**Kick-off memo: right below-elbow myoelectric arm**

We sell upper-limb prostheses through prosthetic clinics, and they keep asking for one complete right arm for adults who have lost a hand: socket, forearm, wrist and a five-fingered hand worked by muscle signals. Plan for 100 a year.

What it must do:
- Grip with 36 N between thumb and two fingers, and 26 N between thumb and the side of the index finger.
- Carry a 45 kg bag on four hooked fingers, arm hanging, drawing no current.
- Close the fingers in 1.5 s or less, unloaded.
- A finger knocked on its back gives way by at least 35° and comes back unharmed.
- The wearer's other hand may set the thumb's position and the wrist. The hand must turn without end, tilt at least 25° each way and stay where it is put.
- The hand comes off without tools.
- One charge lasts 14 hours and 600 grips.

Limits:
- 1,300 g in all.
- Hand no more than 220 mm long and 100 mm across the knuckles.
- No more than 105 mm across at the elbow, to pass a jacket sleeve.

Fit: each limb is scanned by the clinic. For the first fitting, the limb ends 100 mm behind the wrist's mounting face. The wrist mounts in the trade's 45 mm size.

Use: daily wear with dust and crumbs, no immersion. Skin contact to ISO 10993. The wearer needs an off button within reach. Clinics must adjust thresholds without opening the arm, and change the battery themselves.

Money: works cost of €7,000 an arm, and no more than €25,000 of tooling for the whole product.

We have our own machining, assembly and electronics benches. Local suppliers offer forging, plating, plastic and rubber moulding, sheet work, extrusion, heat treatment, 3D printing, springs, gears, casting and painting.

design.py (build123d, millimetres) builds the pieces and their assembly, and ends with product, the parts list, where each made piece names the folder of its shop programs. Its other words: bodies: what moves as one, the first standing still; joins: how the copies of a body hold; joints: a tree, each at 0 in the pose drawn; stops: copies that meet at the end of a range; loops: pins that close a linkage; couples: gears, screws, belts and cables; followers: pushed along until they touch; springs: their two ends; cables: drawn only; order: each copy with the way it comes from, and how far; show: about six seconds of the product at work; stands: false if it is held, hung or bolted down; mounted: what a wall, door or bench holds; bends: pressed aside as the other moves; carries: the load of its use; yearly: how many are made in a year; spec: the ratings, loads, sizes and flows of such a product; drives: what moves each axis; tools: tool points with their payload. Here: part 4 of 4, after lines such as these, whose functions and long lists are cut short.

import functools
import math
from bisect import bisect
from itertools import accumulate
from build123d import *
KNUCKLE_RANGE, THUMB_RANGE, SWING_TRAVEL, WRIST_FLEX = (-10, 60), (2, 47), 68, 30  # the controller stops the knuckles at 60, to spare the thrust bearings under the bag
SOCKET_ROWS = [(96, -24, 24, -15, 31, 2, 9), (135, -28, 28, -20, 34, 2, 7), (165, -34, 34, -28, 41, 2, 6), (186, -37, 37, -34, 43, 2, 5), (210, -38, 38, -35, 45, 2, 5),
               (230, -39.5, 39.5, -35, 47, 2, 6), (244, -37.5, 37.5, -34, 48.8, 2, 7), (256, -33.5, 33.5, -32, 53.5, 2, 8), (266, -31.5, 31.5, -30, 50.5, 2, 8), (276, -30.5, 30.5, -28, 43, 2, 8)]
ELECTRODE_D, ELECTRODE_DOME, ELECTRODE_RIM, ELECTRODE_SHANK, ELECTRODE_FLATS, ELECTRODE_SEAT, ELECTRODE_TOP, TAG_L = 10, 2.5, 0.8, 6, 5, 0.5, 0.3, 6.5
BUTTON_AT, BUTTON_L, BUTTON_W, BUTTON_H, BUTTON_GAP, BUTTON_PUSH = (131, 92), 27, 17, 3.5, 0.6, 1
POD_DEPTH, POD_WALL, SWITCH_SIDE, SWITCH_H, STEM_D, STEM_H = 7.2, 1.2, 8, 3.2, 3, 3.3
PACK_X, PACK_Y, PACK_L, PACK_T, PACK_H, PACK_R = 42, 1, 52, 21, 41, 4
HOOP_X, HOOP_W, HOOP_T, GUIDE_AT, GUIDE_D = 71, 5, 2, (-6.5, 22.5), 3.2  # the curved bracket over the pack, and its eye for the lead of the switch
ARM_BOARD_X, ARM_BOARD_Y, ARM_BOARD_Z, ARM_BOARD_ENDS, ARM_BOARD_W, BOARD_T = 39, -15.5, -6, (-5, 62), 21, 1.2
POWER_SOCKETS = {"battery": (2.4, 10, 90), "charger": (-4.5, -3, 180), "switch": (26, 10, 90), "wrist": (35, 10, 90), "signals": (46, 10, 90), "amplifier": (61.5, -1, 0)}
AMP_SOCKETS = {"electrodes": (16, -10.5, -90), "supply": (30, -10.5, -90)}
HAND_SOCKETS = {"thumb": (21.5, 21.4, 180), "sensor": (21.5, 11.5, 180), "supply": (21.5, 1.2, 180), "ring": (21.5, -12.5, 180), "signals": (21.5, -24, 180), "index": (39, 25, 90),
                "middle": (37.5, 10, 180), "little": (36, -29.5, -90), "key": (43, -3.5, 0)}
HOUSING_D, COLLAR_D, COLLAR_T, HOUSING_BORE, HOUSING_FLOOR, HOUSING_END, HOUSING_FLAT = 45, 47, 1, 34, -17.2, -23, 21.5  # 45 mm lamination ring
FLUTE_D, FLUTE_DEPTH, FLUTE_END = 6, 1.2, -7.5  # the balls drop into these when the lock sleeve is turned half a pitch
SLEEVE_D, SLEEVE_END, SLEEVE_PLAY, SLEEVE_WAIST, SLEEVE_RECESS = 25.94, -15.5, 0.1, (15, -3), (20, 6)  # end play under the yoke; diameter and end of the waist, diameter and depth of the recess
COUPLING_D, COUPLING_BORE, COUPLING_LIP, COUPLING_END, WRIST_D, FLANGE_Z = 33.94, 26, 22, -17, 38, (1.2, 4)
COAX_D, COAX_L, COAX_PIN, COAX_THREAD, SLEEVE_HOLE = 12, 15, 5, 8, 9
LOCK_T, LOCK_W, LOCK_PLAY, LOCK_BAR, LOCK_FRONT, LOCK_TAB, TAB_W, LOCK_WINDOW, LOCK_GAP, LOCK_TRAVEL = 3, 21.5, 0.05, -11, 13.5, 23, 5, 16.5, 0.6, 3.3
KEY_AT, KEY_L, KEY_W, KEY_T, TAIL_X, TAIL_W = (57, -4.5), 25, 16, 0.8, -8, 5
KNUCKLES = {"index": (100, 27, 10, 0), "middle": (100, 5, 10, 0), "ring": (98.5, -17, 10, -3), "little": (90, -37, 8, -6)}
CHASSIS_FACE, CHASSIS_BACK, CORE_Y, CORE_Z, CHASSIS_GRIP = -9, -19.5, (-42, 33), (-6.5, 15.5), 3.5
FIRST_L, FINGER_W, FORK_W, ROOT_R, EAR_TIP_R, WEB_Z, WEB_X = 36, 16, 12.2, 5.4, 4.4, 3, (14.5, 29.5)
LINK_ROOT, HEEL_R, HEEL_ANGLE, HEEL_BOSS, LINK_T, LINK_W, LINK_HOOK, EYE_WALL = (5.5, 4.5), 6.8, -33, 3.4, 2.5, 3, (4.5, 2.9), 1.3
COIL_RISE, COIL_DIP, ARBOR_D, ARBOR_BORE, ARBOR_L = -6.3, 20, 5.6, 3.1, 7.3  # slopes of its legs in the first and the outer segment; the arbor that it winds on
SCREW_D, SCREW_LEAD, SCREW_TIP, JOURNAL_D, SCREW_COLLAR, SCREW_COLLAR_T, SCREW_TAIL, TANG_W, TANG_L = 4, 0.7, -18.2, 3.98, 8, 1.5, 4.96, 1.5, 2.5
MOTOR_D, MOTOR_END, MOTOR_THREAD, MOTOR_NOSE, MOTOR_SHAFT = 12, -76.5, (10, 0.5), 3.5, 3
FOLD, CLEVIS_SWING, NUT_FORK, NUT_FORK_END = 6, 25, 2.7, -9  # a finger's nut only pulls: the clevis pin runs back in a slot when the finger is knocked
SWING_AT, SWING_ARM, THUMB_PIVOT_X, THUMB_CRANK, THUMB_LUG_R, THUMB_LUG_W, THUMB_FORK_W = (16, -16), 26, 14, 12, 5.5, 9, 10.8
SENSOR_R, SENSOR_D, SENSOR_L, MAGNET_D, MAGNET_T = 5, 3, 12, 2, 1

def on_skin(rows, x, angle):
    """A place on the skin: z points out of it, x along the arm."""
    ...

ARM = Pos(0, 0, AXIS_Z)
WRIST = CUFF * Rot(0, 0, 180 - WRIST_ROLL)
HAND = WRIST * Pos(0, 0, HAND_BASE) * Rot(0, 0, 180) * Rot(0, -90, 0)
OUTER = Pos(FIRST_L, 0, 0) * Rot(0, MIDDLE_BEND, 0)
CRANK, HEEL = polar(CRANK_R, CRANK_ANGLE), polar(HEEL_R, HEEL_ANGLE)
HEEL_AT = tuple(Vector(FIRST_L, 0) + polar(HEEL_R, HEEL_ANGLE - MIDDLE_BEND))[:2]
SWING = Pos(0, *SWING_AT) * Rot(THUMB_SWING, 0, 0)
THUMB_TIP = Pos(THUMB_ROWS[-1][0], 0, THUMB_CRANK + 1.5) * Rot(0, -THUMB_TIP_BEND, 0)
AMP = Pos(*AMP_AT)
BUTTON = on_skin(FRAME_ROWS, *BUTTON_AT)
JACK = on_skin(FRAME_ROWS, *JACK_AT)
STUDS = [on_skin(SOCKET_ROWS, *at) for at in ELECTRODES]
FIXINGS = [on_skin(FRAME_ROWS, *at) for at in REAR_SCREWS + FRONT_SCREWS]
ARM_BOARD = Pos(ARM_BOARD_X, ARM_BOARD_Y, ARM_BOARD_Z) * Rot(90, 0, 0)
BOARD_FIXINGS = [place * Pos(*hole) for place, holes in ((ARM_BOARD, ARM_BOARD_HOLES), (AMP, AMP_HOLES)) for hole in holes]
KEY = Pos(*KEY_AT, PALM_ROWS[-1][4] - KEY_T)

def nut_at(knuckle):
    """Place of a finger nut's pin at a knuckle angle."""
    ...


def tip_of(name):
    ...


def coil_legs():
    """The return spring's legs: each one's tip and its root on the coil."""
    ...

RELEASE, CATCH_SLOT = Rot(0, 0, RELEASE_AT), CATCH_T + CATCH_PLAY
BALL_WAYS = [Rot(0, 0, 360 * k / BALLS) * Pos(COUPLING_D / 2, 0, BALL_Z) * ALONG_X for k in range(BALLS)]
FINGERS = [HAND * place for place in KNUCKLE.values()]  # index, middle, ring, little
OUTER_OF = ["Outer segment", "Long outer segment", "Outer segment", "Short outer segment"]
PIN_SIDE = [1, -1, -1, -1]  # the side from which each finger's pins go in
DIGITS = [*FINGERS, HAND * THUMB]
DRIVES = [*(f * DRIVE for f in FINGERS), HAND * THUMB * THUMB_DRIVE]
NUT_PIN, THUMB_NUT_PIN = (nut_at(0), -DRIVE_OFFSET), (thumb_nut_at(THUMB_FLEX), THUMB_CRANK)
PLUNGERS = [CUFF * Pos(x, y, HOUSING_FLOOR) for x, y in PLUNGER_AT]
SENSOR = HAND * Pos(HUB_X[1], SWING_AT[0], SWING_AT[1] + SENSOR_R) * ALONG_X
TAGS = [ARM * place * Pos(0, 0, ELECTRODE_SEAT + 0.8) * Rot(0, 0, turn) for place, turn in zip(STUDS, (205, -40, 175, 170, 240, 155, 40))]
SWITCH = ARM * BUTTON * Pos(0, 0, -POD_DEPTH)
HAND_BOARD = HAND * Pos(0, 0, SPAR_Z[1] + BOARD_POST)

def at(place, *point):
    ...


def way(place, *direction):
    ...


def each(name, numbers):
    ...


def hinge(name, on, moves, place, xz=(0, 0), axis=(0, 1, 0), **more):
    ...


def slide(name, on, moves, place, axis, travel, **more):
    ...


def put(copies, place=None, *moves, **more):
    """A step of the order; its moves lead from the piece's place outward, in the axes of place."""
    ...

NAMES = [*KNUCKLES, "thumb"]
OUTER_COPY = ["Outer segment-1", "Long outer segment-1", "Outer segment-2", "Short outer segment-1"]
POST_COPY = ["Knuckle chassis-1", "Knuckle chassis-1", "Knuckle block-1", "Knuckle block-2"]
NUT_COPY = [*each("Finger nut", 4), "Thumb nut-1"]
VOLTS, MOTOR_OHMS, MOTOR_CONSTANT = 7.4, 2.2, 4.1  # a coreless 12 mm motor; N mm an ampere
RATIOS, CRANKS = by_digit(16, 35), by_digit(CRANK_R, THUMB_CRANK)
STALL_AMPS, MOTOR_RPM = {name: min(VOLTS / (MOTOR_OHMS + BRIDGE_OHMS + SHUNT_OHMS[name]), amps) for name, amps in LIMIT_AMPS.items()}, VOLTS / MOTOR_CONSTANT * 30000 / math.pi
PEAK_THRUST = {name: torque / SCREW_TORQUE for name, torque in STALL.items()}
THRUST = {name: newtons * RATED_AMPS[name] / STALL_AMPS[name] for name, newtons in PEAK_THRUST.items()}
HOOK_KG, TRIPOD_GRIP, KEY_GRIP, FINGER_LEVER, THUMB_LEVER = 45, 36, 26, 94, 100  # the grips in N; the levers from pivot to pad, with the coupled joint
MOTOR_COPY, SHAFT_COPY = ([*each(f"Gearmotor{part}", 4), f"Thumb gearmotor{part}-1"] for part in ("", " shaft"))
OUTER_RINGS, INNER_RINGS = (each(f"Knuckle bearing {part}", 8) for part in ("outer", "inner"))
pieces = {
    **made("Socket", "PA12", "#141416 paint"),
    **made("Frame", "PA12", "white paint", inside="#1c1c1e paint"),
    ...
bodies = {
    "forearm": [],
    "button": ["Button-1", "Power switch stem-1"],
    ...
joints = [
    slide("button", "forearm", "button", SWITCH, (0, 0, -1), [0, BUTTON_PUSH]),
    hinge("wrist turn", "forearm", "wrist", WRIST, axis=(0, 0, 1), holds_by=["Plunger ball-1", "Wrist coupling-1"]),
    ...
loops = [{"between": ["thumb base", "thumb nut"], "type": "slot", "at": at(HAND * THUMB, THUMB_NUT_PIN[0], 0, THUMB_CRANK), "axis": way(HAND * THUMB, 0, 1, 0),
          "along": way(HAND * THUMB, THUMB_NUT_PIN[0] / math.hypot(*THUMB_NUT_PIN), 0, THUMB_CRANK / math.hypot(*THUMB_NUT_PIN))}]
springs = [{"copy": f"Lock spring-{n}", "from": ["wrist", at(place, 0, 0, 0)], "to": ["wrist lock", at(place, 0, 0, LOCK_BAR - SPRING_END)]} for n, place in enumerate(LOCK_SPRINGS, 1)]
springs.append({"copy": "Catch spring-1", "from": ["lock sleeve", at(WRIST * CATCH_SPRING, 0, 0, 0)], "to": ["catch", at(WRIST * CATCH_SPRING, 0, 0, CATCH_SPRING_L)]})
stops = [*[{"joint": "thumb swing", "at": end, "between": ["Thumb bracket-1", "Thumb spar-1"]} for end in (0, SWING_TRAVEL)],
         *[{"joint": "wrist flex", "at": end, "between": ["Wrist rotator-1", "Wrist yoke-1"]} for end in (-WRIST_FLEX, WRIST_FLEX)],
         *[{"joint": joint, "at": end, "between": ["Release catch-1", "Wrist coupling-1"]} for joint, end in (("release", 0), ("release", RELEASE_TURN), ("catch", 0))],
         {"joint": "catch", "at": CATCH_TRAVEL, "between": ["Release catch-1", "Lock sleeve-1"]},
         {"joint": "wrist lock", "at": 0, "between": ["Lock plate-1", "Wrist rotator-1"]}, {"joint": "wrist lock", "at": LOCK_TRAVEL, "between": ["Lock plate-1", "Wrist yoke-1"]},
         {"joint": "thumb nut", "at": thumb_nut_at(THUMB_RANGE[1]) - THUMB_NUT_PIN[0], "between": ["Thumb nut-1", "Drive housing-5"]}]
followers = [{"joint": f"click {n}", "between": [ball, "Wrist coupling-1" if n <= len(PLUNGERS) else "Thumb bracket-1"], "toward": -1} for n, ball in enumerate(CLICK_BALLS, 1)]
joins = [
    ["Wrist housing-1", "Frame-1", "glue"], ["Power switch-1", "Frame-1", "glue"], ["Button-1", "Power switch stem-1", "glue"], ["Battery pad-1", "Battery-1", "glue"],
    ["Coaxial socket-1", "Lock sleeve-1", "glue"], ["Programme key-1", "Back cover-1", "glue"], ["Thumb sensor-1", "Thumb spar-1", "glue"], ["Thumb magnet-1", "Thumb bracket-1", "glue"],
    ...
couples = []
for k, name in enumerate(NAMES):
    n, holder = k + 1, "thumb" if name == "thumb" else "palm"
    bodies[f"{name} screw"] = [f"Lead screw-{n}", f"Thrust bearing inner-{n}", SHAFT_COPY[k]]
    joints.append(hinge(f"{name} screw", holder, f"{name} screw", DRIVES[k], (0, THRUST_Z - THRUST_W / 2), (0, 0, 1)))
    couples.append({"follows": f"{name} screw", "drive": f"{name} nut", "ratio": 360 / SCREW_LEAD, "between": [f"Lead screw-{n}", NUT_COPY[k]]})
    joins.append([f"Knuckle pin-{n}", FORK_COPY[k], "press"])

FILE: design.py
# The nut pulls a finger shut and the spring opens it, with 31 to 33 N mm at the knuckle against at most 12 of its weight. A knock on its back folds it by 45 degrees, clear of the drive.
#   The spring's wire bears 560 MPa with the finger open and 1070 MPa with it shut.
for k, (name, f) in enumerate(zip(KNUCKLES, FINGERS)):
    n, travel = k + 1, [NUT_PIN[0] - nut_at(a) for a in KNUCKLE_RANGE]
    bodies.update({
        f"{name} first": [f"First segment-{n}", f"Knuckle pin-{n}", f"Pivot pin-{n}", f"Crank pin-{n}", *INNER_RINGS[2 * k:2 * n], f"Return spring-{n}", f"Spring arbor-{n}"],
        f"{name} outer": [OUTER_COPY[k], f"Finger pad-{n}", f"Heel pin-{n}"],
        f"{name} link": [f"Cross link-{n}"], f"{name} nut": [f"Finger nut-{n}"], f"{name} clevis": [f"Clevis link-{n}", f"Nut pin-{n}"]})
    joints += [
        hinge(name, "palm", f"{name} first", f, range=list(KNUCKLE_RANGE)),
        hinge(f"{name} middle joint", f"{name} first", f"{name} outer", f, (FIRST_L, 0)),
        hinge(f"{name} link", "palm", f"{name} link", f, LINK_ROOT),
        slide(f"{name} nut", "palm", f"{name} nut", DRIVES[k] * Pos(0, 0, CHASSIS_BACK), (0, 0, -1), travel),
        {"name": f"{name} clevis", "type": "turn-slide", "on": f"{name} nut", "moves": f"{name} clevis", "at": at(f, NUT_PIN[0], 0, NUT_PIN[1]), "axis": way(f, -1, 0, 0), "about": way(f, 0, 1, 0),
         "range": {"slide": [0, FOLD], "turn": [-CLEVIS_SWING, CLEVIS_SWING]}}]
    followers.append({"joint": f"{name} clevis.slide", "between": [f"Nut pin-{n}", f"Finger nut-{n}"], "toward": -1})
    stops.append({"joint": f"{name} nut", "at": travel[0], "between": [f"Finger nut-{n}", f"Drive housing-{n}"]})
    loops += [{"between": [f"{name} link", f"{name} outer"], "at": at(f, HEEL_AT[0], 0, HEEL_AT[1]), "axis": way(f, 0, 1, 0)},
              {"between": [f"{name} clevis", f"{name} first"], "at": at(f, CRANK[0], 0, CRANK[1]), "axis": way(f, 0, 1, 0)}]
    springs.append({"copy": f"Return spring-{n}", **{end: [f"{name} {link}", at(f * Pos(FIRST_L, 0, 0), *leg[0])] for end, link, leg in zip(("from", "to"), ("first", "outer"), coil_legs())}})
    joins += [[f"Pivot pin-{n}", f"First segment-{n}", "press"], [f"Crank pin-{n}", f"First segment-{n}", "press"], [f"Link pin-{n}", POST_COPY[k], "press"],
              [f"Heel pin-{n}", OUTER_COPY[k], "press"], [f"Nut pin-{n}", f"Clevis link-{n}", "press"], [f"Finger pad-{n}", OUTER_COPY[k], "glue"],
              *[[outer_ring, POST_COPY[k], "press"] for outer_ring in OUTER_RINGS[2 * k:2 * n]],
              *[[inner_ring, f"Knuckle pin-{n}", "glue"] for inner_ring in INNER_RINGS[2 * k:2 * n]]]  # a slip fit with retaining compound


def drive_steps(k):
    n, d = k + 1, DRIVES[k]
    screw_steps = [put(f"Lead screw-{n}"), put([f"Thrust bearing outer-{n}", f"Thrust bearing inner-{n}"], d, (0, 0, 22)), put(NUT_COPY[k], d, (0, 0, 12))]
    return {"group": f"drive {n}", "steps": [{"group": f"screw {n}", "steps": screw_steps}, put(f"Drive housing-{n}"), put(f"@screw {n}", d, (0, 0, -55)), put(f"Thrust ring-{n}", d, (0, 0, -10)),
                                             put([MOTOR_COPY[k], SHAFT_COPY[k]], d, (0, 0, -12))]}


def bearing_steps(k):
    return [put([OUTER_RINGS[b], INNER_RINGS[b]], DIGITS[k], (0, 4 * side, 0), (20, 0, 0)) for b, side in ((2 * k, 1), (2 * k + 1, -1))]


def finger_steps(k):
    n, f, out = k + 1, FINGERS[k], (0, 45 * PIN_SIDE[k], 0)
    block = [put(f"Block dowel-{k - 1}", f, (10, 0, 0)), put(POST_COPY[k], f, (20, 0, 0)), put(f"Block screw-{k - 1}", f, (-20, 0, 0))] if k > 1 else []
    outer_steps = [put(OUTER_COPY[k]), put(f"Finger pad-{n}", f * OUTER * tip_of(OUTER_OF[k]), (6, 0, -8)),
                   {"group": f"spring {n}", "steps": [put(f"Return spring-{n}"), put(f"Spring arbor-{n}", f, (0, 10, 0))]}, put(f"@spring {n}", f * OUTER * Rot(0, COIL_DIP, 0), (-15, 0, 0))]
    first_steps = [put(f"First segment-{n}"), put(f"Clevis link-{n}", f, (0, 0, -15)), put(f"Crank pin-{n}", f, out)]  # pressed on the bench, then threaded over the cross link
    return [*block, *bearing_steps(k), put(f"Cross link-{n}", f, (15, 0, 0)), put(f"Link pin-{n}", f, out),
            {"group": f"first {n}", "steps": first_steps}, put(f"@first {n}", f, (14, 0, -1), (12, 0, -4.2), (25, 0, -14)), put(f"Knuckle pin-{n}", f, out),
            put(f"Nut pin-{n}", f, (0, 7 * PIN_SIDE[k], 0), (0, 0, -20)),
            {"group": f"outer {n}", "steps": outer_steps}, put(f"@outer {n}", f, (20, 0, 8)), put(f"Pivot pin-{n}", f, out), put(f"Heel pin-{n}", f, out)]


# The thumb's plug goes down the bore and out at the side before the drive slides in.
thumb_steps = [
    put("Thumb body-1"), put("Thumb bush-1", DIGITS[4], (0, 8, 0)), put("Thumb bush-2", DIGITS[4], (0, -8, 0)),
    drive_steps(4), put("@drive 5", DIGITS[4], (95, 0, 0)), put("Thumb drive nut-1", DIGITS[4], (-28, 0, 0)),
    put("Thumb lead sleeve-1", DIGITS[4], (0, 8, 0)), put("Thumb tip-1", DIGITS[4], (12, 0, 0)), put("Pivot pin-5", DIGITS[4], (0, 20, 0)), put("Thumb pad-1", DIGITS[4] * THUMB_TIP, (14, 0, 0)),
    {"group": "bracket", "steps": [put("Thumb bracket-1"), put("Thumb magnet-1", HAND, (6, 0, 0))]}, put("@bracket", HAND, (-30, 0, 0)),
    put("Knuckle pin-5", DIGITS[4], (0, 20, 0)), put("Crank pin-5", DIGITS[4], (0, 20, 0))]
# The balls go in from outside, over a mandrel, and their holes are staked. They give way inward as the race passes over them.
ball_ways = {f"Locking ball-{n}": WRIST * place for n, place in enumerate(BALL_WAYS, 1)}
wrist_steps = [
    put("Wrist coupling-1"), *[put(ball, place, (0, 0, 8)) for ball, place in ball_ways.items()], put("Wrist seal-1", WRIST, (0, 0, -18)), put(each("Yoke dowel", 2), WRIST, (0, 0, 8)),
    {"group": "housing", "steps": [put("Wrist housing-1"), put("Wrist race-1", WRIST, (0, 0, 14)), put("Coaxial plug-1", WRIST, (0, 0, -25))]},
    put("@housing", WRIST, (0, 0, -22), aside={ball: way(place, 0, 0, -FLUTE_DEPTH) for ball, place in ball_ways.items()}),
    {"group": "sleeve", "steps": [put("Lock sleeve-1"), put("Coaxial socket-1", WRIST, (0, 0, -18)), put("Catch spring-1", WRIST * RELEASE, (12, 0, 0)),
                                  put("Release catch-1", WRIST * RELEASE, (8, 0, 0))]}, put("@sleeve", WRIST, (0, 0, 24)),
    {"group": "yoke", "steps": [put("Wrist yoke-1"), put("Lock plate-1", WRIST, (0, 0, -8)), *[put(spring, WRIST, (0, 0, -8)) for spring in each("Lock spring", 2)]]}, put("@yoke", WRIST, (0, 0, 10)),
    put(each("Yoke screw", 4), WRIST, (0, 0, 25)), *[put([f"Plunger-{n}", f"Plunger ball-{n}"], WRIST, (0, 0, -12)) for n in range(1, len(PLUNGERS) + 1)]]
forearm_steps = [
    put("Frame-1"), put("Charge socket-1", ARM * JACK, (0, 0, 18)), put("Charge socket nut-1", JACK, (0, 0, -20), (-45, 0, 0)),
    put(["Power switch-1", "Power switch stem-1"], SWITCH, (0, 0, 12)), put("Button-1", SWITCH, (0, 0, 8)),
    {"group": "wrist", "steps": wrist_steps}, put("@wrist", ARM, (-35, 0, 0)),
    {"group": "cradle", "steps": [put("Cradle-1"), *[put(f"Cradle insert-{k + 1}", place, (0, 0, 6)) for k, place in enumerate(BOARD_FIXINGS)],
                                  put("Power board-1", ARM_BOARD, (0, 0, 8)), put(each("Arm board screw", (1, 2)), ARM_BOARD, (0, 0, 8)),
                                  put("Amplifier board-1", AMP, (0, 0, 8)), put(each("Arm board screw", (3, 4)), AMP, (0, 0, 8))]},
    put("@cradle", ARM, (240, 0, 0)), put(each("Cradle screw", 2), ARM, (240, 0, 0)), put("Battery-1", ARM, (220, 0, 0)), put("Battery pad-1", ARM, (170, 0, 0)),
    {"group": "socket", "steps": [put("Socket-1"), *[put(f"Socket insert-{k + 1}", place, (0, 0, 8)) for k, place in enumerate(FIXINGS)]]}, put("@socket", ARM, (160, 0, 0)),
    *[put(f"Frame screw-{k + 1}", place, (0, 0, 10)) for k, place in enumerate(FIXINGS)],
    *[step for k, place in enumerate(STUDS) for step in (
        {"put": [f"Electrode-{k + 1}"], "path": [way(place, 0, 0, -14), [140, 0, 0]]}, *(put(f"Electrode {part}-{k + 1}", place, (0, 0, 12)) for part in ("washer", "tag", "screw")))]]
# The drives are tightened before the spars stand beside them.
hand_steps = [
    put("Knuckle chassis-1"), *[step for k in (1, 0, 2, 3) for step in (drive_steps(k), put(f"@drive {k + 1}", FINGERS[k], (-40, 0, 0)))],
    put(["Thumb spar-1", "Palm spar-1"], HAND, (-5, 0, 0), (0, 0, 35)), put(each("Chassis screw", 4), HAND, (30, 0, 0)), *[step for k in (1, 0, 2, 3) for step in finger_steps(k)],
    put("Thumb sensor-1", HAND, (8, 0, 0), (0, 0, -15)), {"group": "thumb", "steps": thumb_steps}, put("@thumb", HAND, (0, 0, -30)), put("Swing pin-1", HAND, (-28, 0, 0)),
    put(["Thumb plunger-1", "Thumb plunger ball-1"], HAND, (0, 0, 25)), put("Hand board-1", HAND, (0, 0, 20)), put(each("Board screw", 3), HAND, (0, 0, 20)),
    put("Wrist plate-1", HAND, (-10, 0, 0)), put(each("Plate screw", 4), HAND, (-12, 0, 0)),
    {"group": "rotator", "steps": [put("Wrist rotator-1"), put(each("Rotator dowel", 2), HAND, (8, 0, 0))]}, put("@rotator", HAND, (-10, 0, 0)), put(each("Rotator screw", 4), HAND, (-30, 0, 0))]
# The wrist's plugs pass rotator and plate before the wrist pin goes in, and are plugged in before the covers go on.
order = [
    *forearm_steps, {"group": "hand", "steps": hand_steps}, put("@hand", WRIST, (0, 0, 25)), put("Wrist pin-1", WRIST, (0, -35, 0)), put("Wrist lead sleeve-1", HAND, (5, 0, 0), (0, 4, 0), (0, 0, 25)),
    {"group": "back", "steps": [put("Back cover-1"), put(each("Cover insert", 3), HAND, (0, 0, -10)), put("Programme key-1", HAND, (0, 0, 5))]}, put("@back", HAND, (0, 0, 25)),
    put("Palm cover-1", HAND, (0, 0, -24), (0, -90, 0)), put(each("Cover screw", 3), HAND, (0, 0, -40)), put("Gaiter-1", DIGITS[4], (135, 0, 0))]


def plug(place, socket, side=0.0):
    """A lead's end in a board's socket, and the way out of it."""
    x, y, facing = socket
    mouth = place * Pos(x, y, BOARD_T + 1.3) * Rot(0, 0, facing)
    return [at(mouth, -1, side, 0), at(mouth, 1.5, side, 0)]


def along(place, *points):
    return [at(place, *point) for point in points]


def lead(d, finish, *runs):
    """A cable through runs (body, points); at each point it heads the way of its neighbours."""
    stations = [(name, Vector(point)) for name, points in runs for point in points]
    legs = [(b - a).normalized() for (_, a), (_, b) in zip(stations, stations[1:])]
    ways = [(a + b).normalized() for a, b in zip([legs[0], *legs], [*legs, legs[-1]])]
    return {"d": d, "finish": finish, "through": [[name, [round(v, 2) for v in point], [round(v, 3) for v in heading]] for (name, point), heading in zip(stations, ways)]}


def over_socket(lift, *spots):
    return [at(ARM * on_skin(SOCKET_ROWS, *spot), 0, 0, lift) for spot in spots]


def off_tag(stud):
    return along(TAGS[stud], (TAG_L, 0, 0.4), (TAG_L + 1.5, 0, 0.6))

def motor_lead(k, *points):
    return lead(1.6, "black rubber", ("palm", [*along(DRIVES[k], (0, 0, MOTOR_END), (0, 0, MOTOR_END - 1)), *along(HAND, *points), *plug(HAND_BOARD, HAND_SOCKETS[NAMES[k]])[::-1]]))


POWER_BOARD, AMP_BOARD = ARM * ARM_BOARD, ARM * AMP
# the studs on the five ways of the amplifier's plug, each with its lead's way over the socket; and the two bridges that join studs into one pole
NEAR_RUN, FAR_RUN = [(152, 30), (146, 21), (139, 8), (131, -3), (122, -14)], [(153, 250), (151, 280), (146, 310), (135, 330), (124, 334)]
ELECTRODE_LEADS = {3: [(177, 22), (168, 25), (162, 32), (157, 36), *NEAR_RUN], 4: [(141, -2), *NEAR_RUN[-1:]], 2: [(157, 40), *NEAR_RUN], 5: [(158, 224), *FAR_RUN], 6: [(154, 232), *FAR_RUN]}
ELECTRODE_BRIDGES = {(0, 3): [(171, 58), (162, 47), (164, 35), (170, 30), (172, 23), (177, 20)], (1, 4): [(160, 48), (154, 38), (150, 29), (144, 19), (135, 16), (134, 9), (141, 3)]}
PACK_RUN = [(49, PACK_Y - PACK_T / 2 + 1, 14.5), (48, -12, 17), (45, -16.5, 16.5), (43, -18, 11)]
SWITCH_RUN = [(62, -16.5, 12), (63.5, -10.5, 20), (HOOP_X - 1, *GUIDE_AT), (HOOP_X + HOOP_W + 1, *GUIDE_AT), (86, -5.5, 24), (104, -1, 30), (111, 0.5, 33)]
WRIST_RUN = [(72, -17, 10.5), (66, -13, 11), (57, -12.5, 9), (41, -12.5, 6), (33, -7, 3)]
SUPPLY_RUN = [(-10.5, 1, 5.5), (2, 1, 0.5), (8.5, 1.5, 2.5), (15, 1.5, 13)]  # its dip behind the wrist pin is the slack for the wrist's flexion
SIGNAL_RUN = [(-8, -1, 5.5), (3, 1, 5.5), (8, -0.5, 11.5), (10.5, -8, 13), (12, -18, 13.5), (16, -23, 14.5)]
AMP_LOOP = [(108, -22.5, -6), (115, -24, -1), (122, -24.5, -6), (130, -23, -15), (132.5, -18, -21)]
TAIL_LOOP = [(47.5, 19.3), (38, 19.1), (27, 19.1), (25.8, 18.1), (27, 17.1), (38, 17.1), (47, 17.1), (48.1, 16), (47, 15)]  # long enough to plug in with the cover laid aside
# Rails: 7.4 V from the pack, through the 6.3 A fuse and the MOSFET that the button switches (it cuts all drives), 4.3 A with five motors at their rating and 5.25 A at the controller's limit, on plugs of 6.5 A;
#   3.3 V, 80 mA from a regulator on the hand board; 3.3 V, 2 mA from one on the amplifier board.
# The pack's leads leave it above the rim of the cradle; its plug goes in and out through the window.
# Charging: 15 V at the jack feeds a two-cell charger on the power board, 8.4 V and 1 A, which reads the pack's thermistor. While it is plugged in, the MOSFET stays off.
# Motors: the fingers' are limited to 2.17 A, on plugs of 2.5 A, and the thumb's to 1.05 A. Each hangs on a bridge of four MOSFETs with dead time on the hand board,
#   by a six-core lead that also carries its encoder (3.3 V, A, B) to the controller; each nut homes on its collar.
# Electrodes: a pair of poles over the extensors (open), a pair over the flexors on the opposite side (close) and a reference, one lead each, to the amplifier board (gain 197),
#   and on to the power board, which rectifies and smooths them with a gain of 4.5 to 50.
#   The two envelopes and their reference, which carries no motor current, go by a three-core lead and three rings of the slip ring to the controller's ADC.
#   The prosthetist sets the gains by two trimmers behind the window, and thresholds and grips by the hand board's radio.
# The metal of the hand is left floating, so that no current can pass from it through the wearer to an electrode.
# Thumb sensor (three cores) and programme key (its tail): inputs of the controller. The screws lock themselves: no brakes.
cables = [
    *[lead(d, colour, ("forearm", [*along(ARM * Pos(-side, 0, 0), *PACK_RUN), *plug(POWER_BOARD, POWER_SOCKETS["battery"], side - 1)[::-1]]))
      for d, colour, side in ((1.6, "#505055 plastic", -2), (1.6, "black plastic", 0), (0.9, "#505055 plastic", 2))],
    lead(1.6, "black plastic", ("forearm", [*along(ARM * JACK, (0, 0, -14), (0, 0, -16)), *along(ARM, (28, 2, -2), (27, -11, -8)), *plug(POWER_BOARD, POWER_SOCKETS["charger"])[::-1]])),
    *[lead(1.2, "grey plastic", ("forearm", [*plug(POWER_BOARD, POWER_SOCKETS["switch"], side), *along(ARM * Pos(0, side, 0), *SWITCH_RUN),
                                             *along(ARM * BUTTON, *[(-x, side, 1.6 - POD_DEPTH) for x in (BUTTON_L / 2 + 3, SWITCH_SIDE / 2)])])) for side in (0.6, -0.6)],
    *[lead(d, "#2a2a90 plastic", ("forearm", [*plug(POWER_BOARD, POWER_SOCKETS[socket]), *along(ARM * Pos(0, 0, side), *WRIST_RUN), *along(ARM * Pos(-HOUSING_END, 0, side), (4, 0, 0), (3, 0, 0))]))
      for d, socket, side in ((2.2, "wrist", -1), (1.4, "signals", 1))],
    *[lead(d, colour, ("forearm", [*plug(POWER_BOARD, POWER_SOCKETS["amplifier"], side), *along(ARM * Pos(-side / 2, 0, side), *AMP_LOOP), *plug(AMP_BOARD, AMP_SOCKETS["supply"], -side)[::-1]]))
      for d, colour, side in ((1.5, "#e0402a plastic", 1.5), (1.5, "black plastic", 0), (1.3, "black plastic", -1.4))],
    *[lead(0.8, "#d8d8d0 plastic", ("forearm", [*off_tag(stud), *over_socket(2.6, run[0]), *over_socket(1 + 0.8 * (k % 3), *run[1:]),
                                                *along(ARM * Pos(k - 2, 0, 0), (118, -20, -14), (118, -17, -20)), *plug(AMP_BOARD, AMP_SOCKETS["electrodes"], k - 2)[::-1]]))
      for k, (stud, run) in enumerate(ELECTRODE_LEADS.items())],
    *[lead(0.8, "#d8d8d0 plastic", ("forearm", [*off_tag(a), *over_socket(3.5, *run), *off_tag(b)[::-1]])) for (a, b), run in ELECTRODE_BRIDGES.items()],
    *[lead(d, "#2a2a90 plastic", ("wrist", along(WRIST, (1, -side, SLEEVE_END + COAX_L), (1.3, -side, FLANGE_Z[1] - 1))),
           ("palm", [*along(HAND, *run), *plug(HAND_BOARD, HAND_SOCKETS[socket])[::-1]]))
      for d, side, socket, run in ((2.2, 0.8, "supply", SUPPLY_RUN), (1.4, -1.1, "signals", SIGNAL_RUN))],
    motor_lead(0, (16, 28.5, 3), (13.5, 28.5, 8), (17, 27.5, 13), (34, 30.5, 8.5), (38.5, 28.5, 13.5)),
    motor_lead(1, (16.5, 6, 5), (14.5, 7, 12), (20, 7, 17.5), (30, 9, 17)),
    motor_lead(2, (14.5, -12.7, 8.5)),
    motor_lead(3, (8.5, -26.5, 0.5), (5.5, -22, 6.5), (8, -24, 13), (15, -32, 11.5), (30, -38.5, 1.5), (36, -33.5, 13.5)),
    lead(1.6, "black rubber", ("thumb", along(DIGITS[4], (71, 0, THUMB_CRANK - MOTOR_D / 2), (68, 0, 4.7), (60, 0, 4.6), (30, 0, 4.6), (24.5, 2.2, 4.8), (23, 6.5, 6), (23, 10, 6), (17, 12, 6))),
         ("thumb base", along(HAND * SWING, (25, 11.5, -24), (25, 10.5, -8))), ("palm", [*along(HAND, (20, 26, -3.5), (15, 24, 7)), *plug(HAND_BOARD, HAND_SOCKETS["thumb"])[::-1]])),
    lead(0.9, "black rubber", ("palm", [*along(SENSOR, (0, 0, SENSOR_L + 0.6), (0, 0, SENSOR_L + 2)), *along(HAND, (39.5, 13, -8.5), (37.5, 9.5, -6), (33, 12.5, 1.5), (29.5, 10.5, 6.5), (16, 8.5, 9.5)),
                                        *plug(HAND_BOARD, HAND_SOCKETS["sensor"])[::-1]])),
    *[lead(0.3, "#303234 plastic", ("palm", [*along(HAND * KEY, (TAIL_X, side, 0), (TAIL_X, side, -2)), *along(HAND * Pos(0, KEY_AT[1] + side, 0), *[(x, 0, z) for x, z in TAIL_LOOP]),
                                             *plug(HAND_BOARD, HAND_SOCKETS["key"], side)[::-1]])) for side in (0.5, -0.5)],
]

OPEN = {name: 0 for name in NAMES}
PINCH = {"index": 35.1, "middle": 38.9, "ring": 59, "little": 59, "thumb": 20}
FIST = {name: 59 for name in KNUCKLES}
show = [
    {"move": {"button": BUTTON_PUSH, "thumb swing": 0.3}, "seconds": 0.2}, {"move": {"button": 0}, "light": True, "seconds": 0.2},
    {"move": PINCH, "seconds": 1}, {"move": OPEN, "seconds": 1},
    {"move": {"wrist turn": 54, "thumb swing": SWING_TRAVEL - 1}, "seconds": 0.5}, {"move": {**FIST, "thumb": 21}, "seconds": 1}, {"move": {"wrist lock": LOCK_TRAVEL}, "seconds": 0.2},
    {"move": {"wrist flex": WRIST_FLEX}, "seconds": 0.3}, {"move": {"wrist flex": -WRIST_FLEX}, "seconds": 0.5}, {"move": {"wrist flex": 0}, "seconds": 0.3},
    {"move": {"wrist lock": 0}, "seconds": 0.2}, {"move": OPEN, "seconds": 1}, {"move": {"wrist turn": 0, "thumb swing": 0}, "seconds": 0.5}]
product = {
    "name": "Below-elbow myoelectric arm",
    "yearly": 100,
    "stands": False,
    "mounted": ["Socket-1"],  # worn on the stump
    "pieces": pieces, "bodies": bodies, "joins": joins, "joints": joints, "loops": loops, "couples": couples, "springs": springs, "cables": cables, "order": order,
    "stops": stops, "followers": followers,
    # The gaiter is drawn as moulded. Its bead goes with the thumb, which presses the web aside: it stretches by up to a fifth on one side and folds on the other.
    "bends": [["Gaiter-1", copy] for copy in ("Thumb body-1", "Thumb bracket-1", "Knuckle pin-5", "Thumb lead sleeve-1")],
    "drives": [{"joint": name, "by": [MOTOR_COPY[k], SHAFT_COPY[k]], "rated": round(THRUST[name] * CRANKS[name] / 1000, 2), "peak": round(PEAK_THRUST[name] * CRANKS[name] / 1000, 2),
                "speed": round(math.degrees(MOTOR_RPM / RATIOS[name] / 60 * SCREW_LEAD / CRANKS[name]))} for k, name in enumerate(NAMES)],
    "tools": [{"on": "Palm cover-1", "at": at(HAND, 85, -4, -35), "payload_kg": HOOK_KG}],  # held by the self-locking screws, not lifted by the motors
    "carries": [{"on": each("First segment", 4), "newtons": round(9.81 * HOOK_KG), "way": [-1, 0, 0]}],  # a bag in the hook grip, arm hanging
    "show": show,
    "spec": {"grams": 1100, "volts": VOLTS,
             "work": [*[{"drive": f"{name} nut", "by": "motor", "out": name, "travel": KNUCKLE_RANGE[1] - KNUCKLE_RANGE[0], "newtons": TRIPOD_GRIP / 2 * FINGER_LEVER, "rated": round(THRUST[name])} for name in KNUCKLES],
                      {"drive": "thumb nut", "by": "motor", "out": "thumb", "travel": THUMB_RANGE[1] - THUMB_RANGE[0], "newtons": KEY_GRIP * THUMB_LEVER, "rated": round(THRUST["thumb"])}]},  # N mm at the pivots
}
